We join a thin metal insert to a round plastic shell by hand with a soldering iron, and the heads come out uneven.
We need a two-station pneumatic hot-melt press for the bench, which seats the insert at one station and melts the shell's studs over it at the other.

1. Volume is 20 machines a year, at a middle price.
2. The work weighs up to 0.3 kg. The ABS shell is 82 mm across, with a 5 mm clocking fin at its edge and four 4 mm posts, 34 mm high, at 32 mm radius. Six 2 mm studs stand on a 36 mm circle.
3. The 0.8 mm steel insert has three upright tabs, 6 mm wide. They must end under lips in the shell's wall, with their inner faces at 37.9 mm radius.
4. Each station presses with at least 300 N at 5 bar.
5. Melted heads sit within 0.3 mm of their studs' centres.
6. The depth of each tool can be reset by 10 mm up or down.
7. All movements of a cycle together take at most 5 s, melting and cooling apart.
8. It is hot within 5 minutes, on 230 V and no more than 400 W.
9. The operator loads from the front, with at least 60 mm free above the posts.
10. It fits 400 x 250 mm of bench and 850 mm of height, without the cabinet's plugs and hose, and weighs under 20 kg.
11. If air or power fails, no tool may sink.
12. Starting needs both hands.
13. Our control cabinet supplies everything and regulates the heat. It connects by a 25-pole D-sub, an M12 S-coded mains plug, a miniature type K plug and an 8 mm air hose.
14. The maker is a small machine shop with sheet-metal work. There is no money for moulds or castings, and one fitter assembles each machine.

## Design

**What the work asks of the press**

Three loads matter: 300 N or more straight down at each station, a small sideways force to bend three tabs, and heat that must reach six studs but not the ram. A 6 x 0.8 mm tab yields at about 300 x 6 x 0.8² / 4 = 290 N·mm, or 26 N at an 11 mm lever. Bending is therefore a matter of exact travel, not of force.

**Decisions**

1. **The shell moves on a straight slide.** A turntable is the alternative. With stations 95 mm apart, a 100 mm nest would sweep a circle of about 216 mm. Between two 12 mm side plates in a 250 mm width that leaves 5 mm a side, and the table needs an indexer. A rail with two ball carriages needs only two M6 stop screws. A 16 mm air cylinder beside the rail gives 0.5 x π/4 x (16² - 5²) = 91 N when drawing in. Moving about 1.2 kg takes a few newtons, so the rest covers friction. The cylinder works 70 mm off the rail's middle. Running out it pushes with 101 N, and the carriages, 52 mm apart, take that as 101 x 70 / 52 = 136 N each.

2. **The front ram overhangs.** Side plates long enough to flank both rams would shut in the loading place. They end at x = 140 instead, and the front ram hangs from the top plate at x = 200. Its reaction lifts the 15 mm plate 97.5 mm in front of the nearest frame screws and bends it with 346 x 97.5 = 33.7 N·m. Across the rear ram's bores about 130 mm of width is left, which gives about 7 MPa. The frame is aluminium 6061. Its four plates hold about 1.9 litres of metal, so steel would add nearly 10 kg and break the 20 kg limit.

3. **Each side plate stands on one round dowel and one in a slot.** The two dowels at each end are 110 mm apart. Their spacing scatters by more than the 0.008 mm of room in a reamed hole, so two round holes would not always go together.

4. **32 mm cylinders with a through rod.** They give 0.5 x π/4 x (32² - 12²) = 346 N. A 25 mm bore with a 10 mm rod gives 206 N and fails. The upper rod carries a threaded stop sleeve with an acetal bumper, so depth is set above the machine, away from heat and nest. Two 16 mm rods in ball bushings guide each ram plate. The piston rod floats 0.5 mm sideways in the plate and so does not fight them.

5. **The seating tool works by travel.** A sprung disc carries a spider that lands on the insert. The ram goes on for 15 mm, and links tip three fingers outward by 19 degrees. A cone between the fingers would open them too, but would need springs to close them; the links do both.
   - The toes reach 38.6 mm radius, 0.7 mm past the tabs' finished place, to allow for springback.
   - The disc spring gives 1.6 N/mm with 14 working coils: 18 N at rest and 42 N at the end.
   - At 15 mm a stem under the hub lands on the disc. An insert that still stands high then gets the whole 346 N.

6. **The hot head has two heat breaks.** Bolted straight to the block, an insulating board would sit at about 235 °C, too hot for phenolic laminate. A stainless cage goes between them. Its four 4 x 4 mm posts, 14 mm long, pass 16 x 64e-6 / 0.014 = 0.073 W/K, or about 7 W at a 95 K drop. The board above then sees an estimated 140 °C, so it needs a glass-cloth grade, which the parts list must still name. The posts carry 346 / 64 = 5.4 MPa.

7. **Two 200 W cartridges in brass, with a copper tip holder.** About 0.69 kg through 210 K takes 0.69 x 0.38 x 210 = 55 kJ, or 140 s at 400 W without losses. One cartridge would take 275 s and leave almost nothing for losses.

8. **A sprung plate holds the shell while the tips melt.** It clamps the posts with about 57 N. Its 58 mm opening keeps it 6 mm off the tip holder, but it comes within 2 mm of the heater block. Whether it then softens the posts has to be worked out and tested. About 48 N is left for each tip, before the head's weight.

9. **The nest clocks the studs.** The shell's fin has 0.1 mm a side in an acetal key block about 45 mm from the centre, and the shell has 0.1 mm a side in its pocket. At worst the two add up to 0.1 + 0.2 x 18 / 45 = 0.18 mm at the studs.

10. **The nest stands on a 10 mm spacer.** The stop sleeves alone can't set the tools 10 mm lower: the work stops both at their set depth, and without it the rear head's tips meet the pocket's floor after 7 mm and its pin screws the nest's top after 7.5 mm. For lower work the spacer comes out. The front ram then uses 110 + 10 = 120 of its 125 mm stroke and the rear one 89 + 10 = 99 of its 100 mm. The carrier's dowels reach through the spacer, so they locate the nest either way. The same screws serve too: without the spacer they stand 8 mm out under the carrier, 10 mm clear of the base.

11. **Flat sheets close the sides.** Through a side plate's open window, 100 x 230 mm, a hand would reach the hot head. A 1.5 mm aluminium sheet covers each, on four M4 screws. The two weigh 0.3 kg.

**Air, wires and what happens when they fail**

- Each ram has a holding valve in its lower port, which shuts the air in when pressure drops. The slide's valve vents both sides, so the nest stops and can be pushed by hand.
- The heaters' leads ride whole on the rear ram and end in a terminal box there. Only one flex and the thermocouple lead bend, each in a wide loop behind the ram.
- Valve coils, end switches and buttons meet on a small board with the D-sub, under the top plate.
- Cylinders, bushings, rail, valves, heaters and connectors are bought.

**Making, at 20 a year**

- Plates and tool bodies are milled from stock. Paired dowel holes between metal tool parts are reamed in one set-up, to 0.015 mm within the pair.
- Sleeves, bushes, tips and pivot pins are turned.
- Guards, valve cover, lid and lead stay are laser-cut; all but the lid and the side guards are then bent.
- Links are laser-cut, then reamed in a jig.

**Assembly and service**

1. Feet, rail, carrier, stops, slide cylinder, buttons, spacer and nest go on the base.
2. Side plates follow, then the top plate with its cylinders and board.
3. Both tools are built on the bench, the hot head wired to its terminal box, and hung on the piston rods.
4. Bushings and guide rods go in. The flanges are screwed down last, with the rams up.
5. Valves and stop sleeves follow, then tubes and leads, cover and guards.
6. Tips unscrew singly by their flats.

**Check against the brief**

| Need | Verdict |
|---|---|
| 20 a year, middle price | no moulds or castings needed; not costed, parts and hours have to be priced |
| Work up to 0.3 kg | met; the slide has 91 N |
| Tabs under their lips | to be tested; the overbend is 0.7 mm |
| 300 N a station | met, 346 N until a stop sleeve lands; at the front it reaches only an insert that still stands high, at the rear about 57 N of it clamps the posts |
| Heads within 0.3 mm | missed at worst: pocket and key block 0.18, heat growth 0.06, tip seats 0.05 and the holder's pilot 0.02 make 0.31 mm, before dowels and guides; the tip circle must be drilled smaller by the growth and the tip seats closer, then tested |
| Depth 10 mm up or down | met: upward at least 24 mm; downward 10 mm with the nest's spacer out, where the sleeves allow 11 mm |
| Movements in 5 s | 2 x 199 / 150 + 2 x 95 / 200 = 3.6 s at the planned speeds; to be tested |
| Hot in 5 minutes, 400 W | 2 x 200 = 400 W leaves no room for a plus tolerance, which the order must exclude; time to be tested |
| 60 mm above the posts | met, 68 mm |
| Bench space and height | met without the rear guard, 359 x 227 x 747 mm over screw heads and raised rods; to be checked with it |
| Under 20 kg | 15.5 kg estimated without the rear guard; to be weighed with it |
| No tool sinks | provided for by the holding valves; to be tested |
| Two-hand start | missed; there are two buttons, but one spread hand can reach both |
| Cabinet's connectors | met: DB-25, M12 S-coded inlet, miniature type K coupler, 8 mm push-in fitting |
| Shop and fitter | metal parts are milled, turned or laser-cut; springs and bare board must be ordered outside, and assembly by one fitter tried |

**Weak spots that must be cured before release**

The model still lacks all three of these cures: the button shrouds, the rear guard and the corrected tip holder.

- The start buttons are 160 mm apart without shrouds, which falls short of ISO 13851. Each needs a shroud, shaped and tried so that one hand, or a hand and its elbow, can't press both; the shell must still pass between them.
- The rear is open to the hot head. A fixed sheet guard must close it, clear of the leads that move behind the ram, and still let the cabinet's plugs in; its shape, weight and room have to be worked out.
- At worst the heads sit more than 0.3 mm off their studs' centres. The tip holder needs a tip circle smaller by the heat growth, and closer tip seats.

**Weak spots that stay open**

- If one toe is blocked, its finger can take the ram's whole force: 837 N x 20 mm / 24 mm³ = 700 MPa, close to the yield of pre-hardened steel. Its lower pin then carries about 837 x 32 / 5.7 - 760 = 3,900 N and would bend. Nothing limits that load yet: the links need a part that gives way first, still to be designed.
- The paired dowel holes are near the limit of reaming, yet their 0.015 mm is more than the 0.008 mm of room at a dowel. One hole of each pair should become a slot, as at the side plates; until then they need gauging, and some pairs may need fitting.
- The loading place has to stay open, so a hand that reaches in under the front guard can still touch the hot tips. The guard needs a hot-surface sign, but that is no cure: a screen between the stations, open only for the nest and its work, has to be worked out.

design.py (build123d, millimetres) builds the pieces and their assembly, and ends with product, the parts list, where each made piece names the folder of its shop programs. Its other words: bodies: what moves as one, the first standing still; joins: how the copies of a body hold; joints: a tree, each at 0 in the pose drawn; after: joints that move first; holds_by: the pair that keeps a setting, or hand, or load; stops: copies that meet at the end of a range; loops: pins that close a linkage; springs: their two ends; cables: drawn only; order: each copy with the way it comes from, and how far; show: about six seconds of the product at work; bends: pressed aside as the other moves; carries: the load of its use; yearly: how many are made in a year; spec: the ratings, loads, sizes and flows of such a product; aside: pushed off its place meanwhile; drives: what moves each axis; tools: tool points with their payload; tolerances: datums, sizes and fits that matter, by piece. Part 1 of 4:

FILE: design.py
"""Two-station pneumatic hot-melt press: a nest shuttles a plastic shell from a seating tool to a heated staking head."""

import math
from typing import NamedTuple

from build123d import *


# x runs from the rear edge of the base toward the operator; y = 0 is the middle of the rail.
UP, DOWN = (0, 0, 1), (0, 0, -1)
FORE, AFT = (1, 0, 0), (-1, 0, 0)
RIGHT, LEFT = (0, 1, 0), (0, -1, 0)
ON = (Align.CENTER, Align.CENTER, Align.MIN)
UNDER = (Align.CENTER, Align.CENTER, Align.MAX)
SIDES = (-1, 1)

# ---------------------------------------------------------------- standards
PITCH = {2.5: 0.45, 3: 0.5, 4: 0.7, 5: 0.8, 6: 1.0, 8: 1.25, 12: 1.5}  # M12 x 1.5 is the gland thread of IEC 60423
CLEARANCE = {3: 3.4, 4: 4.5, 5: 5.5, 6: 6.6}  # ISO 273, medium
COUNTERBORE = {3: (6.5, 3.5), 4: (8, 4.5), 5: (10, 5.5), 6: (11, 6.5)}  # for ISO 4762 heads
LEAD_IN, SMALL_CHAMFER, CABLE_CHAMFER = 0.5, 0.3, 1
REAM_STOCK = 0.2
DOWEL_POSITION = 0.015  # ISO 1101 zone of a tool's dowel holes within their pair
G18_D, G18_PITCH, G18_DEPTH, G18_STUD = 9.73, 0.907, 7, 6  # ISO 228 G1/8
M5_PORT, M5_STUD, TUBE_D = 4.5, 3.5, 4

# ---------------------------------------------------------------- frame
WIDTH = 220
FOOT_D, FOOT_H, FOOT_SEAT = 30, 30, 15
FOOT_XS, FOOT_Y = (30, 250), 80
BASE_L, BASE_T, BASE_R = 300, 12, 5
SIDE_L, SIDE_H, SIDE_T = 140, 270, 12
WINDOW_RIM, WINDOW_R = 20, 10
SIDE_SCREW_XS, SIDE_DOWEL_XS = (37.5, 70, 102.5), (15, 125)
FRAME_DOWEL_D, FRAME_DOWEL_L = 5, 16
DOWEL_SLOT_L, DOWEL_SLOT_PLAY = 7, 0.04  # each side plate's rear dowels (ISO 2338 m6) stand in slots, width +-0.02
SIDE_GUARD_T, SIDE_GUARD_XS, SIDE_GUARD_HEIGHTS = 1.5, (12, 128), (16, 254)
TOP_L, TOP_T, TOP_CHAMFER, TOP_STEP_R = 250, 15, 8, 5
WIRE_HOLE, WIRE_HOLE_D = (27, -14), 14
WIRE_SLOT, WIRE_SLOT_L, WIRE_SLOT_W = (25, 90), 22, 12
BUTTON_X, BUTTON_Y, BUTTON_D = 285, 80, 16
BUTTON_FLOOR, BUTTON_TRAVEL = 2, 2
BUTTON_WIRE_HOLE, BUTTON_WIRE_HOLE_D = (136, 93), 9
GUARD_X, GUARD_H, GUARD_T, GUARD_R, GUARD_CORNER = 142, 140, 2, 6, 4
GUARD_SCREW_XS = (160, 220)
GUARD_GAP, GUARD_SIDE_GAP, GUARD_HOLE = 0.5, 0.4, 5  # take up the powder coat and the scatter of the bends

SIDE_Y = (WIDTH - SIDE_T) / 2
DOWEL_SLOT_W, FRAME_DOWEL_SEAT = FRAME_DOWEL_D + DOWEL_SLOT_PLAY, FRAME_DOWEL_L / 2 + LEAD_IN
NOSE_Y = WIDTH / 2 - GUARD_T - GUARD_SIDE_GAP
Z_BASE = FOOT_H + BASE_T
Z_UNDER = Z_BASE + SIDE_H
Z_TOP = Z_UNDER + TOP_T

# ---------------------------------------------------------------- rams (ISO 15552, bore 32)
AIR_MPA = 0.5
FRONT_X, REAR_X = 200, 105
RAM_XS = (FRONT_X, REAR_X)
STROKE = {FRONT_X: 125, REAR_X: 100}
TRAVEL = {FRONT_X: 110, REAR_X: 89}  # as the stop sleeves are set
BORE, ROD_D, ROD_THREAD, ROD_PITCH = 32, 12, 10, 1.25
ROD_OUT, ROD_THREAD_L, TAIL_OUT, TAIL_THREAD_L = 26, 22, 17, 59
BODY_L = 94  # plus the stroke
CAP_W, CAP_L, CAP_SPIGOT, TIE_SQUARE = 46.5, 27.5, 4, 32.5
BOSS_D, BOSS_STEP, BOSS_H = 30, 10, 19
PORT_Y, PORT_DROP, NEEDLE_Y, NEEDLE_DROP = -6, 13.5, 6, 19.5
BARREL_W, SLOT_OUT, SLOT_OFF, SLOT_D = 45, 19.9, 5.5, 4.2
PISTON_L, PISTON_SEAL_AT, PISTON_STUD_D = 31, 8, 8
REED_L = 24
SLEEVE_D, SLEEVE_L, SLEEVE_AF, SLEEVE_HEX_L, SLEEVE_CHAMFER = 25, 45, 22, 12, 2
SLEEVE_BORE, SLEEVE_BORE_L = 12.5, 33
BUMPER_T = 4
BUMPER_SPIGOT_D, BUMPER_SPIGOT_L, BUMPER_PRESS = 18, 6, 0.08
BARB_D, BARB_GROOVE_D, BARB_FROM, BARB_RAMP = 18.3, 18.4, 3.5, 0.5
GUIDE_D, GUIDE_L, GUIDE_Y = 16, 210, 60
GUIDE_SEAT, GUIDE_TAP = 4, 15  # an h6 shaft in an H7 seat
BUSHING_D, BUSHING_L, FLANGE_D, FLANGE_T, FLANGE_PCD, FLANGE_SEAT = 28, 37, 48, 6, 38, 1.9  # LMF16UU
FLANGE_ANGLES = (0, 90, 180, 270)
FLANGE_RECESS, FLANGE_PLAY = 1.5, 0.04  # a bored seat locates each flange
RAM_PLATE_L, RAM_PLATE_W, RAM_PLATE_T, RAM_PLATE_CHAMFER = 70, 145, 15, 5
TOOL_SCREW_X, TOOL_SCREW_Y = 20, 27
TOOL_DOWELS, TOOL_DOWEL_D, TOOL_DOWEL_L = [(-24, 0), (24, 4)], 4, 12  # a tool fits one way round only
FLOAT_D, FLOAT_NECK_L, FLOAT_HEAD_D, FLOAT_HEAD_T, FLOAT_AF = 14, 14, 22, 7, 19
FLOAT_PLAY, FLOAT_END_PLAY, FLOAT_RECESS_D, FLOAT_RECESS = 0.5, 0.1, 24, 5.5
SHIM_D, SHIM_T = 20, 1  # DIN 988
CIRCLIP_GROOVE_D, CIRCLIP_GROOVE_W, CIRCLIP_T = 13.4, 1.1, 1  # DIN 471 14
Z_TOOL = 271
Z_FLANGE = Z_TOP - FLANGE_RECESS
Z_RAM_PLATE = Z_TOOL + RAM_PLATE_T
FLOAT_L = FLOAT_NECK_L + FLOAT_HEAD_T
FLOAT_GRIP = RAM_PLATE_T - FLOAT_RECESS + SHIM_T + FLOAT_END_PLAY
Z_CAP = {x: Z_TOP + BODY_L + STROKE[x] for x in RAM_XS}
Z_PISTON = {x: Z_CAP[x] - CAP_L - CAP_SPIGOT - PISTON_L / 2 for x in RAM_XS}
Z_SLEEVE = {x: Z_CAP[x] + BOSS_H + TRAVEL[x] + BUMPER_T for x in RAM_XS}
SLEEVE_DOWN = {x: Z_SLEEVE[x] + SLEEVE_BORE_L - (Z_CAP[x] + STROKE[x] + TAIL_OUT) for x in RAM_XS}
SLEEVE_UP = {x: STROKE[x] - TRAVEL[x] for x in RAM_XS}

# ---------------------------------------------------------------- sprung plates of both tools
PIN_HOLE, PIN_D = 6, 5.9
PIN_SEAT, PIN_TAP = 2, 9
DISC_PIN_HOLE, HOLD_PIN_HOLE = 6.2, 6.4  # room for the pins' scatter and the hot plate's growth
PIN_WASHER_D, PIN_WASHER_T = 9, 0.8  # ISO 7093 M3
HOLD_SPRING_D, HOLD_SPRING_WIRE, HOLD_SPRING_COILS, HOLD_SPRING_FREE = 10, 1.2, 13, 58
DISC_SPRING_D, DISC_SPRING_WIRE, DISC_SPRING_COILS, DISC_SPRING_FREE = 11, 1.2, 14, 56
DISC_BUSH_D, DISC_BUSH_L, DISC_BUSH_COLLAR, DISC_BUSH_GAP = 8, 24, 1, 0.06

# ---------------------------------------------------------------- hot head
INSULATOR_L, INSULATOR_W, INSULATOR_T, HEAD_CHAMFER = 70, 96, 10, 4
CAGE_L, CAGE_W, CAGE_H = 40, 56, 24
CAGE_POST, CAGE_FLOOR, CAGE_ROOF = 4, 4, 6
CAGE_R = 3.5  # window corners
CAGE_ROOF_SCREW, CAGE_FLOOR_SCREW_Y, CUTOUT_HOLE = 12, 15, 18
ROOF_SINK_D, ROOF_SINK = 12.5, 4.5  # keeps the hot screw heads clear of the ram plate
ROOF_WASHER_D, ROOF_WASHER_T = 12, 1  # ISO 7093 M4
HEAD_DOWEL_D, HEAD_DOWEL_L = 3, 8
ROOF_DOWELS, FLOOR_DOWELS, HOLDER_DOWEL = [(-16, 0), (16, 0)], [(-15, 6), (15, -6)], [(18, 0)]
NUT_POCKET_L, NUT_POCKET_W, NUT_POCKET_DEPTH = 13, 8.3, 6  # ISO 4032 M5
BLOCK_L, BLOCK_W, BLOCK_H = 48, 68, 20
HEATER_D, HEATER_L, HEATER_Y, HEATER_PLAY = 10, 50, 24, 0.04
HEATER_NECK, PROBE_NECK = 3, 8
EARTH_Y, CUTOUT_D = -12, 13.5
HOLDER_D, HOLDER_T = 46, 15
HOLDER_SCREW_Y, HOLDER_PILOT_D, HOLDER_PILOT_H, HOLDER_PILOT_PLAY = 9, 8, 2, 0.04
TIP_CIRCLE_R, TIP_ANGLES = 18, (42, 90, 138, 222, 270, 318)
TIP_D, TIP_L, TIP_NOSE_D, TIP_NOSE_L = 5, 25, 4, 6
TIP_SEAT, TIP_THREAD, TIP_THREAD_L, TIP_RELIEF_D, TIP_RELIEF_L, TIP_FLAT_L = 3, 4, 7, 3.1, 1.5, 4
TIP_CUP_R, TIP_CUP_DEPTH = 1.5, 1  # forms the rivet head
HOLD_T = 8
HOLD_OPENING = 58  # stands off the hot tip holder, and still covers the shell's posts
HOLD_PIN_X, HOLD_PIN_Y, HOLD_PIN_L = 25, 40, 57
Z_INSULATOR = Z_TOOL - INSULATOR_T
Z_CAGE = Z_INSULATOR - CAGE_H
Z_BLOCK = Z_CAGE - BLOCK_H
Z_HEATER = Z_BLOCK + BLOCK_H / 2
Z_HOLDER = Z_BLOCK - HOLDER_T
Z_TIP = Z_HOLDER + TIP_SEAT - TIP_L
Z_HOLD = Z_INSULATOR - HOLD_PIN_L
BLOCK_REAR, RAM_PLATE_REAR = REAR_X - BLOCK_L / 2, REAR_X - RAM_PLATE_L / 2
HEATER_REAR = BLOCK_REAR + BLOCK_L - HEATER_L
HOLD_ROOM = Z_BLOCK - Z_HOLD - HOLD_T

# ---------------------------------------------------------------- seating tool
TOOL_PLATE_L, TOOL_PLATE_W, TOOL_PLATE_T = 60, 66, 8
TOOL_DOWEL_SEAT = 7  # reamed short of the underside: the step of the pilot hole keeps each dowel from dropping
ARM_ANGLES, DISC_PIN_ANGLES = (50, 170, 290), (80, 200, 320)
DISC_D, DISC_T, DISC_PIN_R, DISC_PIN_L = 76, 10, 25, 56
DISC_SLOT_W, DISC_SLOT_R = 7, 24
POST_RELIEF_D, POST_RELIEF_DEPTH = 5.5, 7  # room for the shell's posts
HUB_D, HUB_H, HUB_PIVOT_R, HUB_PIVOT_DROP, HUB_FILLET = 10, 19, 14, 15, 3.5
HUB_DOWEL_R, HUB_DOWEL_D, HUB_DOWEL_L, HUB_STEM_D = 5.5, 2, 8, 8
SPIDER_HUB_D, SPIDER_H, SPIDER_PAD, SPIDER_ARM_T, SPIDER_FILLET = 22, 21, 2, 7, 3.5
SPIDER_SCREW_R, FORK_ROOT_R = 7.5, 22
SPIDER_SCREW_HOLE = 3.2  # ISO 273, fine: the screws clock the forks under the hub's arms
SPIDER_SEAT, SPIDER_PLAY, SPIDER_PAD_D = 1.5, 0.04, 31  # the pad reaches out to just inside the studs
FINGER_PIVOT_R, FINGER_L, FINGER_W, FINGER_T = 28, 32, 6, 4
TOE_OUT, TOE_FROM, TOE_TO, TOE_W, TOE_R, TOE_ROOT_R = 7.4, 5.5, 10.5, 8, 1.5, 1.6  # the toe overbends its tab by 0.7
LINK_L, LINK_W, LINK_T = 30, 6, 2
PIVOT_HOLE, PIVOT_D, PIVOT_RIM, SIDE_PLAY = 3, 2.96, 3.5, 0.1
PIVOT_HEAD_D, PIVOT_HEAD_T, PIVOT_TAIL = 5, 1, 1
CLIP_GROOVE_D, CLIP_T, CLIP_GROOVE_W = 2.3, 0.6, 0.65  # DIN 6799 2.3
FORK_GAP = FINGER_T + 2 * SIDE_PLAY
FORK_W = FORK_GAP + 2 * LINK_T
PIVOT_GRIP = FORK_W + SIDE_PLAY
Z_TOOL_PLATE = Z_TOOL - TOOL_PLATE_T
Z_DISC = Z_TOOL_PLATE - DISC_PIN_L
Z_DISC_SPRING = Z_DISC + DISC_T + DISC_BUSH_COLLAR
Z_SPIDER = Z_DISC - SPIDER_H
Z_FINGER = Z_SPIDER + SPIDER_PAD + SPIDER_ARM_T / 2
Z_HUB_PIVOT = Z_TOOL_PLATE - HUB_PIVOT_DROP


def knee_leans(lift):
    """Finger and link form a knee between the spider's pivot and the hub's: their leans from upright, at a lift of the disc."""
    inset = FINGER_PIVOT_R - HUB_PIVOT_R
    span = math.hypot(inset, Z_HUB_PIVOT - Z_FINGER - lift)
    finger = math.acos((FINGER_L**2 + span**2 - LINK_L**2) / (2 * FINGER_L * span)) - math.asin(inset / span)
    return math.degrees(finger), math.degrees(math.asin((inset + FINGER_L * math.sin(finger)) / LINK_L))


FINGER_LEAN, LINK_LEAN = knee_leans(0)
KNEE_R = FINGER_PIVOT_R + FINGER_L * math.sin(math.radians(FINGER_LEAN))
Z_KNEE = Z_FINGER + FINGER_L * math.cos(math.radians(FINGER_LEAN))

# ---------------------------------------------------------------- slide and nest
SHUTTLE = FRONT_X - REAR_X
NEST_X = 196
RAIL_W, RAIL_H, RAIL_PITCH, RAIL_SEAT = 20, 11, 60, 3  # miniature profile rail, size 20
RAIL_PIN_X, RAIL_PIN_D, RAIL_PIN_L, RAIL_PIN_PROUD = 90, 4, 10, 2.5  # the rail is pushed against two datum pins
RACE_H, RACE_R = 7.5, 1.5
CARRIAGE_L, CARRIAGE_W, CARRIAGE_TOP, CARRIAGE_GAP = 50, 40, 20, 3.4
CARRIAGE_XS, CARRIAGE_SCREW_X, CARRIAGE_SCREW_Y = (-26, 26), 12.5, 15
CARRIER_W, CARRIER_T, CARRIER_CHAMFER = 104, 10, 3
CARRIER_RECESS, CARRIER_RECESS_W = 2, 40.1  # locates the carriages
NEST_W, NEST_H, NEST_CHAMFER, NEST_LEDGE = 100, 25, 4, 12
NEST_CORNER, NEST_CORNER_R, NEST_SCREW = 18, 4.5, 40
NEST_DOWEL_Y, NEST_DOWEL_D, NEST_DOWEL_L, NEST_DOWEL_SEAT = 46, 4, 22, 6
NEST_SPACER_T = 10  # comes out for lower work
POCKET_D, POCKET_DEPTH, POCKET_X = 82.2, 21, FRONT_X - NEST_X
NOTCH_W, NOTCH_DEPTH, NOTCH_R, NOTCH_REACH = 24, 12, 5, 10
KEY_L, KEY_W, KEY_T, KEY_PROUD, KEY_CHAMFER = 13, 30, 8, 1, 3
KEY_SLOT_W, KEY_SLOT_L, KEY_SCREW_X, KEY_SCREW_Y = 5.2, 7, 6, 9
KEY_LEAD_IN = 2.5  # catches a shell that is turned by 3.5 degrees
FIN_SLOT_W, FIN_SLOT_DEPTH = 7, 19  # under the key block
STOP_T, STOP_W, STOP_H, STOP_EAR_H, STOP_CROWN_W, STOP_CHAMFER = 12, 80, 32, 15, 50, 7
STOP_NOTCH_W, STOP_NOTCH_H, STOP_BOLT_Y, STOP_GAP, STOP_SCREW_L = 22, 12, 33, 1, 30
SLIDE_BORE, SLIDE_STROKE, SLIDE_ROD_D = 16, 100, 5
SLIDE_FACE_X, SLIDE_Y, SLIDE_HEIGHT = 112, 70, 11
SLIDE_BODY_L, SLIDE_BARREL_D, SLIDE_CAP_D, SLIDE_CAP_AF, SLIDE_CAP_L = 147, 18, 20, 18.4, 18
SLIDE_NOSE_D, SLIDE_NOSE_L, SLIDE_PORTS, SLIDE_ROD_THREAD_L = 10, 12, (9, 141), 15
BRACKET_T, BRACKET_W, BRACKET_H, BRACKET_CHAMFER, BRACKET_SCREW_Y = 6, 28, 20, 7, 10
BARREL_CLIP_X, BARREL_CLIP_W, BARREL_CLIP_REACH, BARREL_CLIP_BAND = 42, 9, 16, 0.5  # DIN 3016-1
LUG_X, LUG_T, LUG_W, LUG_H, LUG_CHAMFER = 229, 6, 28, 26, 10
LUG_TAIL, LUG_SCREW_XS = 23, (-17, -7)
COUPLING_AF, COUPLING_FLANGE = 12, 3
COUPLING_NECK_D, COUPLING_PLAY, COUPLING_END_PLAY = 8, 0.75, 0.2
COUPLING_NECK_L = LUG_T + COUPLING_END_PLAY
LUG_FORK_W = COUPLING_NECK_D + 2 * COUPLING_PLAY
Z_CARRIER = Z_BASE + CARRIAGE_TOP - CARRIER_RECESS
Z_SPACER = Z_CARRIER + CARRIER_T
Z_NEST = Z_SPACER + NEST_SPACER_T
Z_STOP_SCREW = Z_CARRIER + CARRIER_T / 2
Z_SLIDE = Z_BASE + SLIDE_HEIGHT
KEY_X = -NEST_W / 2 - KEY_PROUD
FRONT_STOP_X = NEST_X + CARRIER_W / 2 + STOP_GAP + STOP_T / 2
REAR_STOP_X = NEST_X - SHUTTLE - CARRIER_W / 2 - STOP_GAP - STOP_T / 2
RAIL_X, RAIL_L = (FRONT_STOP_X + REAR_STOP_X) / 2, FRONT_STOP_X - REAR_STOP_X + STOP_T
BARREL_CLIP_EYE = 2 * (SLIDE_HEIGHT - BARREL_CLIP_BAND)
SLIDE_PISTON_L = SLIDE_BODY_L - 2 * SLIDE_CAP_L - SLIDE_STROKE
SLIDE_PISTON_X = SLIDE_FACE_X - SLIDE_CAP_L - (SLIDE_STROKE - SHUTTLE) / 2  # the rod is run out to its lug
SLIDE_ROD_L = LUG_X + LUG_T + 2 - SLIDE_PISTON_X

# ---------------------------------------------------------------- the work
SHELL_D, SHELL_WALL, SHELL_R = 82, 2, 15
POST_R, POST_D, POST_H, POST_ANGLES = 32, 4, 34, (32, 152, 226, 308)
INSERT_D, INSERT_T, INSERT_TAB_R, INSERT_TAB_H, STUD_D = 48, 0.8, 37.9, 14, 2
TAB_W, TAB_POCKET, TAB_LIP, STUD_PLAY, FIN_FOOT = 6, 0.6, 1, 0.15, 3
Z_SHELL = Z_NEST + NEST_H - POCKET_DEPTH
Z_STAKE = Z_TIP - TRAVEL[REAR_X]
DISC_LIFT = Z_STAKE - (Z_SPIDER - TRAVEL[FRONT_X])
HUB_STEM_L = Z_TOOL_PLATE - HUB_H - (Z_DISC + DISC_T + DISC_LIFT)
HOLD_LIFT = Z_SHELL + POST_H - (Z_HOLD - TRAVEL[REAR_X])
FINGER_SWING = knee_leans(DISC_LIFT)[0] - FINGER_LEAN
KNEE_SWING = sum(knee_leans(DISC_LIFT)) - FINGER_LEAN - LINK_LEAN

# ---------------------------------------------------------------- valve bank
COVER_L, COVER_W, COVER_H, COVER_T, COVER_R = 57, 96, 62, 1, 1
COVER_X, COVER_Y, COVER_FLANGE, COVER_FRONT_H, COVER_RELIEF = COVER_L / 2, 25, 8, 40, 1
COVER_SCREW_X, COVER_SCREW_Y = 18, 52.5
COVER_WINDOW, COVER_WINDOW_L, COVER_WINDOW_W, COVER_CUT_R = (1, 18), 32, 22, 4
INLET_NOTCH_W, INLET_NOTCH_H = 25, 25
TRIM_Y, TRIM_L = -12, 18
MANIFOLD_X, MANIFOLD_Y, MANIFOLD_W, MANIFOLD_H = 27, 46, 49, 21
GALLERY_H, GALLERY_PITCH = 12, 16
MANIFOLD_SCREWS = [(-20.5, -8), (20.5, 8)]
VALVE_W, VALVE_H, VALVE_PITCH, VALVE_PORT_Y = 10, 18, 10.5, 5
SPOOL_D, SPOOL_L, SPOOL_H, COIL_LIFT = 6, 36, 7, 3
CARTRIDGE_D, CARTRIDGE_H, TUBE_GRIP = 8, 5, 10  # push-in ports
THROTTLE_D, THROTTLE_H, THROTTLE_REACH, THROTTLE_TALL, THROTTLE_TURN = 9.6, 8.5, 18, 22, 30  # M5
RAM_THROTTLE_D, RAM_THROTTLE_H, RAM_THROTTLE_REACH, RAM_THROTTLE_TALL = 14, 11, 20, 27  # G1/8
HOLDING_REACH, HOLDING_TALL, PILOT_OFF, PILOT_H = 24, 34, 13, 8  # G1/8
PUSH_IN_D, TEE_H, TEE_REACH, TEE_TALL, TEE_TURN = 9, 9, 15, 24, 135  # M5
SHUT_OFF_FROM, SHUT_OFF_L, SHUT_OFF_TRAVEL, SHUT_OFF_BODY_L, SHUT_OFF_BORE = 14, 22, 5, 48, 14
SHUT_OFF_PORT_OFF, SHUT_OFF_SEAL_OFF, SHUT_OFF_CORD, SHUT_OFF_GLAND = 3, 6.5, 1.5, 1.25
SHUT_OFF_MID = SHUT_OFF_FROM + SHUT_OFF_L / 2
VALVE_XS = [MANIFOLD_X + k * VALVE_PITCH for k in (-1, 0, 1)]  # slide, front ram, rear ram
INLET_X = MANIFOLD_X - MANIFOLD_W / 2
Z_GALLERY = Z_TOP + GALLERY_H
Z_VALVE = Z_TOP + MANIFOLD_H

# ---------------------------------------------------------------- electrics under the top plate
BOARD_X, BOARD_Y, BOARD_L, BOARD_W, BOARD_T, SPACER_H = 63, 35, 38, 120, 1.6, 4
BOARD_SCREWS = [(x, s * y) for x, y in ((1, 54), (-2, 24)) for s in SIDES]
BOARD_HOLE, DSUB_EARS, DSUB_EAR_INSET = 3.2, 47.04, 5  # IEC 60807-3 shell size B
DSUB_W, DSUB_H, DSUB_PITCH, DSUB_ROWS = 53.1, 12.5, 2.77, 2.84
PLUG_PITCH, PLUG_NOSE_L, PLUG_HEAD_L, PLUG_RISE = 2, 3.2, 3.6, 2.85  # JST PH
DSUB_Y, VALVE_SOCKET_YS, RAM_SOCKET_YS = 28.5, (-3.5, -12, -20), (60, 67.5, 75, 90)
SLIDE_SOCKET_YS, BUTTON_SOCKET_YS = (47, 39), (30, 20)
CLIP_X, CLIP_ZS, CLIP_YS, BUTTON_CLIP = 133.5, (110, 240), (0, 66), (205, 20)

# ---------------------------------------------------------------- electrics of the hot head
PROBE_LEAD_D, HEATER_LEAD_D = 2.4, 4
FLEX_D, CUTOUT_LEAD_D, EARTH_LEAD_D, CUTOUT_LEAD_H = 5, 3, 2, 9
CONNECTOR_X, CONNECTOR_Y, CONNECTOR_L, CONNECTOR_W, CONNECTOR_H = 20, -76, 32, 22, 20  # its flex clears ram plate and column
CONNECTOR_SCREWS, CONNECTOR_FOOT_T, OUTLET_X, TAIL_Y, TAIL_DROP = [(-10, 15), (20, -5)], 3, -8, 8, 5
MAINS_THREAD, MAINS_PITCH, MAINS_NOSE_L, MAINS_PLUG_L = 12, 1, 8, 42  # IEC 61076-2-111, S-coded
EARTH_STUD, RAM_EARTH_Y, EARTH_TAP = (64, CONNECTOR_Y + TAIL_Y), -20, 8.5
TAG_T, TAG_L, TAG_RISE, EARTH_WASHER_T = 0.8, 14, 1.6, 0.5
TERM_L, TERM_W, TERM_H, TERM_WALL, TERM_FLOOR, TERM_R = 46, 44, 30, 4, 6, 6  # terminal box
TERM_Y, TERM_DROP, TERM_SCREW_Y, TERM_SCREW_H, TERM_END_X, TERM_END_H = -48, 18, 8, 23, 7, 13
LID_T, LID_INSET = 1.5, 3.5
STRIP_Y, STRIP_L, STRIP_W, STRIP_H, STRIP_WIRE_H = -3.5, 30, 17, 14, 5  # IEC 60998-2-1, 1.5 mm2
STRIP_PITCH, STRIP_HOLE, STRIP_SCREW = 8, 2.8, 2.5
LEAD_GLAND, LEAD_GLAND_H, FLEX_GLAND, FLEX_GLAND_H, FLEX_GLAND_AT = 8, 15, 12, 22, (12, 11.5)
STAY_Y, STAY_T, STAY_R, STAY_W, STAY_REACH, STAY_FOOT, STAY_SCREWS = 4, 2, 2, 12, 26, 22, (10, 17)
LEAD_CLAMP_W, LEAD_CLAMP_REACH, LEAD_CLAMP_WALL = 7, 6, 1
PROBE_X, PROBE_CLAMP_Z, PROBE_SOCKET_Z = 8, 185, 242  # on the right rear column
MINI_W, MINI_T, MINI_PLUG_L, MINI_SOCKET_L, MINI_SEAT, MINI_PITCH = 16, 8, 20, 25, 5, 7.9  # miniature type K connector
STRIP_WAYS = [(k - 1.5) * STRIP_PITCH for k in range(4)]
TERM_X, Z_TERM = RAM_PLATE_REAR - TERM_L / 2, Z_TOOL - TERM_DROP
Z_RAM_EDGE = Z_TOOL + RAM_PLATE_T / 2
STAY_DROP = Z_RAM_EDGE - Z_HEATER


# ================================================================ patterns and holes
def grid(x, y, about=(0, 0)):
    return [(about[0] + i * x, about[1] + j * y) for i in SIDES for j in SIDES]


def ring(r, angles, about=(0, 0)):
    return [(about[0] + r * math.cos(math.radians(a)), about[1] + r * math.sin(math.radians(a))) for a in angles]


def level(points, z, about=(0, 0)):
    return [(about[0] + x, about[1] + y, z) for x, y in points]


def facing(point, way):
    """The place at a point whose z axis looks that way."""
    return Plane(origin=point, x_dir=RIGHT if way in (FORE, AFT) else FORE if way[0] == 0 else UP, z_dir=way).location


class Holes(NamedTuple):
    """Like holes, from their mouths along one way. kind: drill, tap, ream, bore, or flat (flat-bottomed)."""

    name: str
    kind: str
    d: float
    depth: float
    way: tuple
    mouths: list
    through: bool = True
    counterbore: tuple = None
    countersink: float = None

    @property
    def pilot_d(self):
        return self.d - {"tap": PITCH.get(self.d, 0), "ream": REAM_STOCK}.get(self.kind, 0)

    @property
    def pilot_depth(self):
        return self.depth + {"tap": 3 * PITCH.get(self.d, 0), "ream": 1}.get(self.kind, 0)

    @property
    def mouth_d(self):
        return self.countersink or (self.d + 2 * min(LEAD_IN, self.d / 10) if self.kind in ("ream", "bore") else None)


def cut_holes(*sets):
    """Cuts hole sets into the part that is being built."""
    for holes in sets:
        with Locations(*[facing(mouth, holes.way) for mouth in holes.mouths]):
            Cylinder(holes.d / 2, holes.depth, align=ON, mode=Mode.SUBTRACT)
            if not holes.through and holes.pilot_depth > holes.depth:
                Cylinder(holes.pilot_d / 2, holes.pilot_depth, align=ON, mode=Mode.SUBTRACT)
            if holes.counterbore:
                Cylinder(holes.counterbore[0] / 2, holes.counterbore[1], align=ON, mode=Mode.SUBTRACT)
            if holes.mouth_d:
                Cone(holes.mouth_d / 2, holes.d / 2, (holes.mouth_d - holes.d) / 2, align=ON, mode=Mode.SUBTRACT)


def turned(*profile, mode=Mode.ADD):
    """Revolves a profile of (radius, z) about the z axis into the part that is being built."""
    with BuildSketch(Plane.XZ) as half:
        Polygon(*profile, align=None)
    revolve(half.sketch, Axis.Z, mode=mode)


def hexagon(af, z, height, mode=Mode.ADD):
    """A hexagon across flats, from z upward, in the part that is being built."""
    with BuildSketch(Plane.XY.offset(z)) as flats:
        RegularPolygon(af / 2, 6, major_radius=False)
    extrude(flats.sketch, height, mode=mode)


def ease_openings(plate):
    """Chamfers both mouths of each opening so far cut in a plate, for the leads that pass it."""
    faces = plate.faces().filter_by(Axis.Z)
    chamfer([edge for face in faces for wire in face.inner_wires() for edge in wire.edges()], CABLE_CHAMFER)


def cut_dowel_slots(plate, z, way):
    """Cuts a slot with a lead-in for each rear dowel. It points at the front dowel, and so locates across the side plate only."""
    with BuildSketch(Plane.XY.offset(z)) as slots:
        with Locations(*REAR_DOWELS):
            SlotOverall(DOWEL_SLOT_L, DOWEL_SLOT_W)
    extrude(slots.sketch, FRAME_DOWEL_SEAT, dir=way, mode=Mode.SUBTRACT)
    chamfer(plate.edges(Select.LAST).filter_by_position(Axis.Z, z - LEAD_IN, z + LEAD_IN), LEAD_IN)


def cross_holes(name, radius, z, width):
    """A pivot hole across each of three arms."""
    return [Holes(name, "ream", PIVOT_HOLE, width, (*ring(1, [a + 90])[0], 0),
                  level(ring(width / 2, [a - 90], ring(radius, [a])[0]), z)) for a in ARM_ANGLES]


FEET = [(x, s * FOOT_Y) for x in FOOT_XS for s in SIDES]
BUTTONS = [(BUTTON_X, s * BUTTON_Y) for s in SIDES]
SIDE_SCREWS = [(x, s * SIDE_Y) for s in SIDES for x in SIDE_SCREW_XS]
SIDE_DOWELS = [(x, s * SIDE_Y) for s in SIDES for x in SIDE_DOWEL_XS]
REAR_DOWELS, FRONT_DOWELS = SIDE_DOWELS[::2], SIDE_DOWELS[1::2]
RAIL_SCREWS = [((k - 1.5) * RAIL_PITCH, 0) for k in range(4)]
RAIL_PINS = [(RAIL_X + s * RAIL_PIN_X, -(RAIL_W + RAIL_PIN_D) / 2) for s in SIDES]
STOP_BOLTS = [(x, s * STOP_BOLT_Y) for x in (FRONT_STOP_X, REAR_STOP_X) for s in SIDES]
BRACKET_SCREWS = [(SLIDE_FACE_X + BRACKET_T / 2, SLIDE_Y + s * BRACKET_SCREW_Y) for s in SIDES]
RAMS = [(x, 0) for x in RAM_XS]
TIES = grid(TIE_SQUARE / 2, TIE_SQUARE / 2)
CYLINDER_SCREWS = [(x + u, v) for x in RAM_XS for u, v in TIES]
GUIDE_PAIR = [(0, s * GUIDE_Y) for s in SIDES]
GUIDES = [(x, y) for x in RAM_XS for _, y in GUIDE_PAIR]
FLANGE_SCREWS = [p for guide in GUIDES for p in ring(FLANGE_PCD / 2, FLANGE_ANGLES, guide)]
COVER_SCREWS = grid(COVER_SCREW_X, COVER_SCREW_Y)
TOOL_SCREWS = grid(TOOL_SCREW_X, TOOL_SCREW_Y)
HOLD_PINS = grid(HOLD_PIN_X, HOLD_PIN_Y)
SPRUNG_PINS = [(x, y) for x, y in HOLD_PINS if x * y < 0]
ROOF_SCREWS = grid(CAGE_ROOF_SCREW, CAGE_ROOF_SCREW)
FLOOR_SCREWS = [(0, s * CAGE_FLOOR_SCREW_Y) for s in SIDES]
HOLDER_SCREWS = [(0, s * HOLDER_SCREW_Y) for s in SIDES]
TIPS = ring(TIP_CIRCLE_R, TIP_ANGLES)
DISC_PINS = ring(DISC_PIN_R, DISC_PIN_ANGLES)
SPIDER_SCREWS = ring(SPIDER_SCREW_R, ARM_ANGLES)
HUB_DOWELS = ring(HUB_DOWEL_R, ARM_ANGLES[:2])
POSTS = ring(POST_R, POST_ANGLES)
CARRIAGE_HOLES = grid(CARRIAGE_SCREW_X, CARRIAGE_SCREW_Y)
CARRIAGE_SCREWS = [(x + u, v) for x in CARRIAGE_XS for u, v in CARRIAGE_HOLES]
NEST_SCREWS = grid(NEST_SCREW, NEST_SCREW)
NEST_DOWELS = [(0, s * NEST_DOWEL_Y) for s in SIDES]
KEY_SCREWS = [(KEY_SCREW_X, s * KEY_SCREW_Y) for s in SIDES]
LID_SCREWS = [(s * (TERM_L / 2 - LID_INSET), s * (TERM_W / 2 - LID_INSET)) for s in SIDES]
CENTRE = [(0, 0)]
FRONT, REAR, NEST, TERM = (FRONT_X, 0), (REAR_X, 0), (NEST_X, 0), (TERM_X, TERM_Y)

# ================================================================ frame
BASE_HOLES = [
    Holes("feet", "tap", 6, BASE_T, DOWN, level(FEET, BASE_T)),
    Holes("rail and stops", "tap", 5, BASE_T, DOWN, level(RAIL_SCREWS, BASE_T, (RAIL_X, 0)) + level(STOP_BOLTS, BASE_T)),
    Holes("barrel clip", "tap", 4, BASE_T, DOWN, [(BARREL_CLIP_X, SLIDE_Y + BARREL_CLIP_REACH, BASE_T)]),
    Holes("start buttons", "drill", BUTTON_D + 0.5, BASE_T, DOWN, level(BUTTONS, BASE_T)),
    Holes("button leads", "drill", BUTTON_WIRE_HOLE_D, BASE_T, DOWN, level([BUTTON_WIRE_HOLE], BASE_T)),
    Holes("front dowels", "ream", FRAME_DOWEL_D, FRAME_DOWEL_SEAT, DOWN, level(FRONT_DOWELS, BASE_T), through=False),
    Holes("rail pins", "ream", RAIL_PIN_D, RAIL_PIN_L - RAIL_PIN_PROUD, DOWN, level(RAIL_PINS, BASE_T), through=False),
    Holes("side plate screws", "drill", CLEARANCE[5], BASE_T, UP, level(SIDE_SCREWS, 0), counterbore=COUNTERBORE[5]),
    Holes("bracket screws", "drill", CLEARANCE[3], BASE_T, UP, level(BRACKET_SCREWS, 0), counterbore=COUNTERBORE[3]),
]


def make_base_plate():
    with BuildPart() as plate:
        with BuildSketch() as outline:
            Rectangle(BASE_L, WIDTH, align=(Align.MIN, Align.CENTER))
            fillet(outline.vertices().group_by(Axis.X)[-1], BASE_R)
            with Locations(BUTTON_WIRE_HOLE):
                Circle(BUTTON_WIRE_HOLE_D / 2, mode=Mode.SUBTRACT)
        extrude(amount=BASE_T)
        ease_openings(plate)
        cut_dowel_slots(plate, BASE_T, DOWN)
        cut_holes(*BASE_HOLES)
    return plate.part


SIDE_FACE_HOLES = [
    Holes("side guard", "tap", 4, SIDE_T, DOWN, [(x, y, SIDE_T) for x in SIDE_GUARD_XS for y in SIDE_GUARD_HEIGHTS]),
    Holes("thermocouple clamp and socket", "tap", 3, 8.5, DOWN,
          level([(PROBE_X + LEAD_CLAMP_REACH, PROBE_CLAMP_Z - Z_BASE), (PROBE_X, PROBE_SOCKET_Z - Z_BASE)], SIDE_T), through=False),
]
SIDE_EDGE_HOLES = [
    Holes("sill screws", "tap", 5, WINDOW_RIM, RIGHT, [(x, 0, SIDE_T / 2) for x in SIDE_SCREW_XS]),
    Holes("lintel screws", "drill", CLEARANCE[6], WINDOW_RIM, LEFT, [(x, SIDE_H, SIDE_T / 2) for x in SIDE_SCREW_XS]),
    *[Holes("dowels", "ream", FRAME_DOWEL_D, FRAME_DOWEL_L / 2, way, [(x, y, SIDE_T / 2) for x in SIDE_DOWEL_XS], through=False)
      for y, way in ((0, RIGHT), (SIDE_H, LEFT))],
]


def make_side_plate():
    """Lies flat, its inner face up: y is its height in the frame."""
    with BuildPart() as plate:
        with BuildSketch():
            with Locations((SIDE_L / 2, SIDE_H / 2)):
                Rectangle(SIDE_L, SIDE_H)
                RectangleRounded(SIDE_L - 2 * WINDOW_RIM, SIDE_H - 2 * WINDOW_RIM, WINDOW_R, mode=Mode.SUBTRACT)
        extrude(amount=SIDE_T)
        cut_holes(*SIDE_FACE_HOLES, *SIDE_EDGE_HOLES)
    return plate.part


TOP_SEATS = [
    Holes("cylinder spigots", "bore", BOSS_D, TOP_T, DOWN, level(RAMS, TOP_T)),  # ISO 15552
    Holes("bushing seats", "bore", FLANGE_D, FLANGE_RECESS, DOWN, level(GUIDES, TOP_T), through=False),  # LMF16UU
]
SEAT_FLOOR = TOP_T - FLANGE_RECESS
TOP_HOLES = [
    Holes("guide rods", "drill", GUIDE_D + 2, SEAT_FLOOR, DOWN, level(GUIDES, SEAT_FLOOR)),
    Holes("valve leads", "drill", WIRE_HOLE_D, TOP_T, DOWN, level([WIRE_HOLE], TOP_T)),
    Holes("bushing flanges", "tap", 4, SEAT_FLOOR, DOWN, level(FLANGE_SCREWS, SEAT_FLOOR)),
    Holes("side plate screws", "tap", 6, TOP_T, DOWN, level(SIDE_SCREWS, TOP_T)),
    Holes("front dowels", "ream", FRAME_DOWEL_D, TOP_T, DOWN, level(FRONT_DOWELS, TOP_T)),
    Holes("dowel slot pilots", "drill", FRAME_DOWEL_D - REAM_STOCK, TOP_T, DOWN, level(REAR_DOWELS, TOP_T), countersink=FRAME_DOWEL_D + 2 * LEAD_IN),
    Holes("cover and manifold", "tap", 3, 10, DOWN,
          level(COVER_SCREWS, TOP_T, (COVER_X, COVER_Y)) + level(MANIFOLD_SCREWS, TOP_T, (MANIFOLD_X, MANIFOLD_Y)), through=False),
    Holes("cylinder screws", "drill", CLEARANCE[6], TOP_T, UP, level(CYLINDER_SCREWS, 0), counterbore=COUNTERBORE[6]),
    Holes("board and connector", "tap", 3, 8, UP, level(BOARD_SCREWS, 0, (BOARD_X, BOARD_Y))
          + level(CONNECTOR_SCREWS, 0, (CONNECTOR_X, CONNECTOR_Y)), through=False),
    Holes("earth screw", "tap", 4, EARTH_TAP, UP, level([EARTH_STUD], 0), through=False),
]
TOP_EDGE_HOLES = [Holes("guard", "tap", 4, 10, way, [(x, s * NOSE_Y, TOP_T / 2) for x in GUARD_SCREW_XS], through=False)
                  for s, way in ((-1, RIGHT), (1, LEFT))]


def make_top_plate():
    """Its nose is set in, so that the guard lies flush with the side plates."""
    wide, narrow = WIDTH / 2, NOSE_Y
    step_x = GUARD_X - math.sqrt(TOP_STEP_R**2 - (TOP_STEP_R - wide + narrow) ** 2)
    with BuildPart() as plate:
        with BuildSketch():
            with BuildLine():
                Polyline((0, 0), (0, wide), (step_x, wide))
                RadiusArc((step_x, wide), (GUARD_X, narrow), -TOP_STEP_R)
                Polyline((GUARD_X, narrow), (TOP_L - TOP_CHAMFER, narrow), (TOP_L, narrow - TOP_CHAMFER), (TOP_L, 0))
                mirror(about=Plane.XZ)
            make_face()
            with Locations(WIRE_SLOT):
                SlotOverall(WIRE_SLOT_L, WIRE_SLOT_W, mode=Mode.SUBTRACT)
            with Locations(WIRE_HOLE):
                Circle(WIRE_HOLE_D / 2, mode=Mode.SUBTRACT)
        extrude(amount=TOP_T, dir=UP)
        ease_openings(plate)
        cut_dowel_slots(plate, 0, UP)
        cut_holes(*TOP_SEATS, *TOP_HOLES, *TOP_EDGE_HOLES)
    return plate.part


GUARD_L = TOP_L + GUARD_GAP + GUARD_T - GUARD_X


def make_guard():
    """A U of sheet; its origin is on the top edge, midway between the free ends."""
    with BuildPart() as guard:
        with BuildSketch() as section:
            Rectangle(GUARD_L, WIDTH, align=(Align.MIN, Align.CENTER))
            Rectangle(GUARD_L - GUARD_T, WIDTH - 2 * GUARD_T, align=(Align.MIN, Align.CENTER), mode=Mode.SUBTRACT)
            fillet(section.vertices().group_by(Axis.X)[-2], GUARD_R)
            fillet(section.vertices().group_by(Axis.X)[-1], GUARD_R + GUARD_T)
        extrude(amount=-GUARD_H)
        fillet(guard.edges().filter_by(Axis.Y).group_by(Axis.X)[0], GUARD_CORNER)
        cut_holes(Holes("screws", "drill", GUARD_HOLE, WIDTH, RIGHT, [(x - GUARD_X, -WIDTH / 2, -TOP_T / 2) for x in GUARD_SCREW_XS]))
    return guard.part


def make_side_guard():
    """A flat sheet that closes a side plate's window; it lies as the plate does."""
    with BuildPart() as guard:
        with BuildSketch():
            with Locations((SIDE_L / 2, SIDE_H / 2)):
                RectangleRounded(SIDE_L, SIDE_H, GUARD_CORNER)
            with Locations(*[(x, y) for x in SIDE_GUARD_XS for y in SIDE_GUARD_HEIGHTS]):
                Circle(CLEARANCE[4] / 2, mode=Mode.SUBTRACT)
        extrude(amount=SIDE_GUARD_T)
    return guard.part


COVER_BEND = COVER_R + COVER_T
COVER_HOLES = Holes("flange screws", "drill", CLEARANCE[3], COVER_T, UP, level(COVER_SCREWS, 0))


def make_valve_cover():
    """A hat section with a long rear wall and a short front wall folded down from its top."""
    half, top_l, top_w = COVER_W / 2, COVER_L - 2 * COVER_BEND, COVER_W - 2 * COVER_BEND
    with BuildPart() as cover:
        with BuildSketch(Plane.YZ) as hat:
            Polygon((0, COVER_H - COVER_T), (half - COVER_T, COVER_H - COVER_T), (half - COVER_T, 0), (half + COVER_FLANGE, 0),
                    (half + COVER_FLANGE, COVER_T), (half, COVER_T), (half, COVER_H), (0, COVER_H), align=None)
            for corner, radius in (((half - COVER_T, COVER_H - COVER_T), COVER_R), ((half, COVER_T), COVER_R),
                                   ((half, COVER_H), COVER_BEND), ((half - COVER_T, 0), COVER_BEND)):
                fillet(hat.vertices().sort_by_distance(corner)[0], radius)
            mirror(about=Plane.YZ)
        extrude(amount=COVER_L / 2, both=True)
        with Locations(*[(s * (COVER_L - COVER_BEND) / 2, 0, COVER_H) for s in SIDES]):
            Box(COVER_BEND, COVER_W, COVER_BEND + COVER_RELIEF, align=UNDER, mode=Mode.SUBTRACT)
        with BuildSketch(Plane.XZ) as walls:
            Rectangle(COVER_L, COVER_H, align=(Align.CENTER, Align.MIN))
            Rectangle(top_l + 2 * COVER_R, COVER_H - COVER_T, align=(Align.CENTER, Align.MIN), mode=Mode.SUBTRACT)
            fillet(walls.vertices().group_by(Axis.Y)[-2], COVER_R)
            fillet(walls.vertices().group_by(Axis.Y)[-1], COVER_BEND)
            Rectangle(COVER_L, COVER_H - COVER_FRONT_H, align=(Align.MIN, Align.MIN), mode=Mode.SUBTRACT)
        extrude(amount=top_w / 2, both=True)
        with BuildSketch(Plane.XY.offset(COVER_H)):
            with Locations(COVER_WINDOW):
                RectangleRounded(COVER_WINDOW_L, COVER_WINDOW_W, COVER_CUT_R)
        extrude(amount=-COVER_T, mode=Mode.SUBTRACT)
        with BuildSketch(Plane.YZ.offset(-COVER_L / 2)):
            with Locations((MANIFOLD_Y - COVER_Y, 0)):
                RectangleRounded(INLET_NOTCH_W, 2 * INLET_NOTCH_H, COVER_CUT_R)
        extrude(amount=COVER_T, mode=Mode.SUBTRACT)
        cut_holes(COVER_HOLES)
    return cover.part


# ================================================================ rams
RAM_PLATE_HOLES = [
    Holes("guide rod screws", "drill", CLEARANCE[6], RAM_PLATE_T, UP, level(GUIDE_PAIR, 0), counterbore=COUNTERBORE[6]),
    Holes("guide rod seats", "bore", GUIDE_D, GUIDE_SEAT, DOWN, level(GUIDE_PAIR, RAM_PLATE_T), through=False),
    Holes("tool screws", "drill", CLEARANCE[5], RAM_PLATE_T, DOWN, level(TOOL_SCREWS, RAM_PLATE_T)),
    Holes("floating bush", "drill", FLOAT_D + 2 * FLOAT_PLAY, RAM_PLATE_T, UP, level(CENTRE, 0), counterbore=(FLOAT_RECESS_D, FLOAT_RECESS)),
    Holes("tool dowels", "ream", TOOL_DOWEL_D, TOOL_DOWEL_L / 2, UP, level(TOOL_DOWELS, 0), through=False),
]
RAM_PLATE_EDGE_HOLES = [
    Holes("earth screw", "tap", 4, EARTH_TAP, FORE, [(-RAM_PLATE_L / 2, RAM_EARTH_Y, RAM_PLATE_T / 2)], through=False),
    Holes("terminal box", "tap", 4, 10, FORE,
          [(-RAM_PLATE_L / 2, TERM_Y + s * TERM_SCREW_Y, TERM_SCREW_H - TERM_DROP) for s in SIDES], through=False),
    Holes("lead stay", "tap", 3, 9, FORE, [(-RAM_PLATE_L / 2, STAY_Y + y, RAM_PLATE_T / 2) for y in STAY_SCREWS], through=False),
]


def make_ram_plate():
    with BuildPart() as plate:
        with BuildSketch() as outline:
            Rectangle(RAM_PLATE_L, RAM_PLATE_W)
            chamfer(outline.vertices(), RAM_PLATE_CHAMFER)
        extrude(amount=RAM_PLATE_T)
        cut_holes(*RAM_PLATE_HOLES, *RAM_PLATE_EDGE_HOLES)
    return plate.part


GUIDE_HOLE = Holes("end screw", "tap", 6, GUIDE_TAP, UP, level(CENTRE, 0), through=False)


def make_guide_rod():
    with BuildPart() as rod:
        Cylinder(GUIDE_D / 2, GUIDE_L, align=ON)
        chamfer(rod.edges().filter_by(GeomType.CIRCLE), LEAD_IN)
        cut_holes(GUIDE_HOLE)
    return rod.part

def make_floating_bush():
    """Locked on the piston rod. Its head pushes the ram plate and its circlip lifts it; sideways the plate follows its guide rods."""
    with BuildPart() as bush:
        Cylinder(FLOAT_HEAD_D / 2, FLOAT_HEAD_T, align=ON)
        Box(FLOAT_HEAD_D, FLOAT_AF, FLOAT_HEAD_T, align=ON, mode=Mode.INTERSECT)
        Cylinder(FLOAT_D / 2, FLOAT_NECK_L, align=UNDER)
        chamfer(bush.edges().sort_by(Axis.Z)[0], LEAD_IN)
        with BuildSketch(Plane.XY.offset(-FLOAT_GRIP)):
            Circle(FLOAT_D)
            Circle(CIRCLIP_GROOVE_D / 2, mode=Mode.SUBTRACT)
        extrude(amount=-CIRCLIP_GROOVE_W, mode=Mode.SUBTRACT)
        Hole(ROD_THREAD / 2)
    return bush.part


def make_stop_sleeve():
    with BuildPart() as sleeve:
        Cylinder(SLEEVE_D / 2, SLEEVE_L, align=ON)
        chamfer(sleeve.edges().sort_by(Axis.Z)[-1], SLEEVE_CHAMFER)
        with BuildSketch(Plane.XY.offset(SLEEVE_L)):
            Circle(SLEEVE_D)
            RegularPolygon(SLEEVE_AF / 2, 6, major_radius=False, mode=Mode.SUBTRACT)
        extrude(amount=-SLEEVE_HEX_L, mode=Mode.SUBTRACT)
        seat = BUMPER_SPIGOT_L + LEAD_IN
        turned((0, 0), (BUMPER_SPIGOT_D / 2, 0), (BUMPER_SPIGOT_D / 2, BARB_FROM), (BARB_GROOVE_D / 2, BARB_FROM + BARB_RAMP),
               (BARB_GROOVE_D / 2, seat), (0, seat), mode=Mode.SUBTRACT)
        chamfer(sleeve.edges().group_by(Axis.Z)[0], LEAD_IN)
        Cylinder(SLEEVE_BORE / 2, SLEEVE_BORE_L, align=ON, mode=Mode.SUBTRACT)
        Hole(ROD_THREAD / 2)
    return sleeve.part


def make_bumper():
    """Pressed into the sleeve; a barb keeps it there when the plastic has crept."""
    r = (BUMPER_SPIGOT_D + BUMPER_PRESS) / 2
    with BuildPart() as bumper:
        Cylinder(SLEEVE_D / 2, BUMPER_T, align=UNDER)
        turned((0, 0), (r, 0), (r, BARB_FROM), (BARB_D / 2, BARB_FROM + BARB_RAMP), (BARB_D / 2, BUMPER_SPIGOT_L), (0, BUMPER_SPIGOT_L))
        chamfer(bumper.edges().sort_by(Axis.Z)[-1], LEAD_IN)
        Hole(SLEEVE_BORE / 2)
    return bumper.part


def slide_pin_holes(length):
    return [Holes("end screw", "tap", 3, PIN_TAP, way, level(CENTRE, z), through=False) for z, way in ((0, UP), (length, DOWN))]


def slide_pin(length):
    with BuildPart() as pin:
        Cylinder(PIN_D / 2, length, align=ON)
        chamfer(pin.edges().filter_by(GeomType.CIRCLE), SMALL_CHAMFER)
        cut_holes(*slide_pin_holes(length))
    return pin.part


def tube(outer, bore, length):
    with BuildPart() as piece:
        Cylinder(outer / 2, length, align=ON)
        Hole(bore / 2)
    return piece.part


# ================================================================ hot head
INSULATOR_HOLES = [
    Holes("tool screws", "drill", CLEARANCE[5], INSULATOR_T, DOWN, level(TOOL_SCREWS, INSULATOR_T)),
    Holes("cage screws", "drill", CLEARANCE[4], INSULATOR_T, DOWN, level(ROOF_SCREWS, INSULATOR_T), counterbore=(ROOF_SINK_D, ROOF_SINK)),
    Holes("pin screws", "drill", CLEARANCE[3], INSULATOR_T, DOWN, level(HOLD_PINS, INSULATOR_T), counterbore=COUNTERBORE[3]),
    Holes("pin seats", "flat", PIN_HOLE, PIN_SEAT, UP, level(HOLD_PINS, 0), through=False),
    Holes("tool dowels", "ream", TOOL_DOWEL_D, TOOL_DOWEL_L / 2 + LEAD_IN, DOWN, level(TOOL_DOWELS, INSULATOR_T), through=False),
    Holes("cage dowels", "ream", HEAD_DOWEL_D, HEAD_DOWEL_L / 2 + LEAD_IN, UP, level(ROOF_DOWELS, 0), through=False),
]


def make_insulator():
    with BuildPart() as board:
        with BuildSketch() as outline:
            Rectangle(INSULATOR_L, INSULATOR_W)
            chamfer(outline.vertices(), HEAD_CHAMFER)
        extrude(amount=INSULATOR_T)
        with BuildSketch():
            with Locations(*TOOL_SCREWS):
                SlotOverall(NUT_POCKET_L, NUT_POCKET_W)
        extrude(amount=NUT_POCKET_DEPTH, mode=Mode.SUBTRACT)
        cut_holes(*INSULATOR_HOLES)
    return board.part


CAGE_WINDOW_H = CAGE_H - CAGE_FLOOR - CAGE_ROOF
CAGE_HOLES = [
    Holes("roof screws", "tap", 4, CAGE_ROOF, DOWN, level(ROOF_SCREWS, CAGE_H)),
    Holes("driver access", "drill", COUNTERBORE[4][0], CAGE_ROOF, DOWN, level(FLOOR_SCREWS, CAGE_H)),
    Holes("floor screws", "drill", CLEARANCE[4], CAGE_FLOOR, UP, level(FLOOR_SCREWS, 0)),
    Holes("cut-out", "drill", CUTOUT_HOLE, CAGE_FLOOR, UP, level(CENTRE, 0)),
    Holes("roof dowels", "ream", HEAD_DOWEL_D, HEAD_DOWEL_L / 2, DOWN, level(ROOF_DOWELS, CAGE_H), through=False),
    Holes("floor dowels", "ream", HEAD_DOWEL_D, CAGE_FLOOR, UP, level(FLOOR_DOWELS, 0)),
]


def make_heat_cage():
    """Four thin posts between floor and roof keep the block's heat from the ram."""
    with BuildPart() as cage:
        Box(CAGE_L, CAGE_W, CAGE_H, align=ON)
        for plane, width in ((Plane.YZ, CAGE_W), (Plane.XZ, CAGE_L)):
            with BuildSketch(plane):
                with Locations((0, CAGE_FLOOR + CAGE_WINDOW_H / 2)):
                    RectangleRounded(width - 2 * CAGE_POST, CAGE_WINDOW_H, CAGE_R)
            extrude(amount=CAGE_W, both=True, mode=Mode.SUBTRACT)
        cut_holes(*CAGE_HOLES)
    return cage.part


BLOCK_HOLES = [
    Holes("cage screws and cut-out", "tap", 4, 7.5, DOWN, level(FLOOR_SCREWS + CENTRE, BLOCK_H), through=False),
    Holes("tip holder screws", "tap", 4, 7, UP, level(HOLDER_SCREWS, 0), through=False),
    Holes("tip holder pilot", "bore", HOLDER_PILOT_D, HOLDER_PILOT_H + LEAD_IN, UP, level(CENTRE, 0), through=False),
    Holes("cage dowels", "ream", HEAD_DOWEL_D, HEAD_DOWEL_L / 2, DOWN, level(FLOOR_DOWELS, BLOCK_H), through=False),
    Holes("tip holder dowel", "ream", HEAD_DOWEL_D, HEAD_DOWEL_L / 2, UP, level(HOLDER_DOWEL, 0), through=False),
    Holes("cartridge heaters", "ream", HEATER_D, BLOCK_L, FORE, [(-BLOCK_L / 2, s * HEATER_Y, BLOCK_H / 2) for s in SIDES]),
    Holes("thermocouple", "tap", 6, 10, FORE, [(-BLOCK_L / 2, 0, BLOCK_H / 2)], through=False),
    Holes("earth screw", "tap", 4, EARTH_TAP, FORE, [(-BLOCK_L / 2, EARTH_Y, BLOCK_H / 2)], through=False),
]
BLOCK_SIDE_HOLES = [Holes("heater set screw", "tap", 4, BLOCK_W / 2 - HEATER_Y - HEATER_D / 2 + 1, way, [(0, s * BLOCK_W / 2, BLOCK_H / 2)])
                    for s, way in ((-1, RIGHT), (1, LEFT))]


def make_heater_block():
    with BuildPart() as block:
        Box(BLOCK_L, BLOCK_W, BLOCK_H, align=ON)
        cut_holes(*BLOCK_HOLES, *BLOCK_SIDE_HOLES)
    return block.part


TIP_TAP = TIP_THREAD_L + 1.2
HOLDER_HOLES = [
    Holes("tips", "tap", TIP_THREAD, TIP_SEAT + TIP_TAP, UP, level(TIPS, 0), through=False, counterbore=(TIP_D + 0.1, TIP_SEAT)),
    Holes("screws", "drill", CLEARANCE[4], HOLDER_T, UP, level(HOLDER_SCREWS, 0), counterbore=COUNTERBORE[4]),
    Holes("dowel", "ream", HEAD_DOWEL_D, HEAD_DOWEL_L / 2 + LEAD_IN, DOWN, level(HOLDER_DOWEL, HOLDER_T), through=False),
]


def make_tip_holder():
    with BuildPart() as holder:
        Cylinder(HOLDER_D / 2, HOLDER_T, align=ON)
        Cylinder((HOLDER_PILOT_D - HOLDER_PILOT_PLAY) / 2, HOLDER_T + HOLDER_PILOT_H, align=ON)
        chamfer(holder.edges().sort_by(Axis.Z)[-1], LEAD_IN)
        cut_holes(*HOLDER_HOLES)
    return holder.part
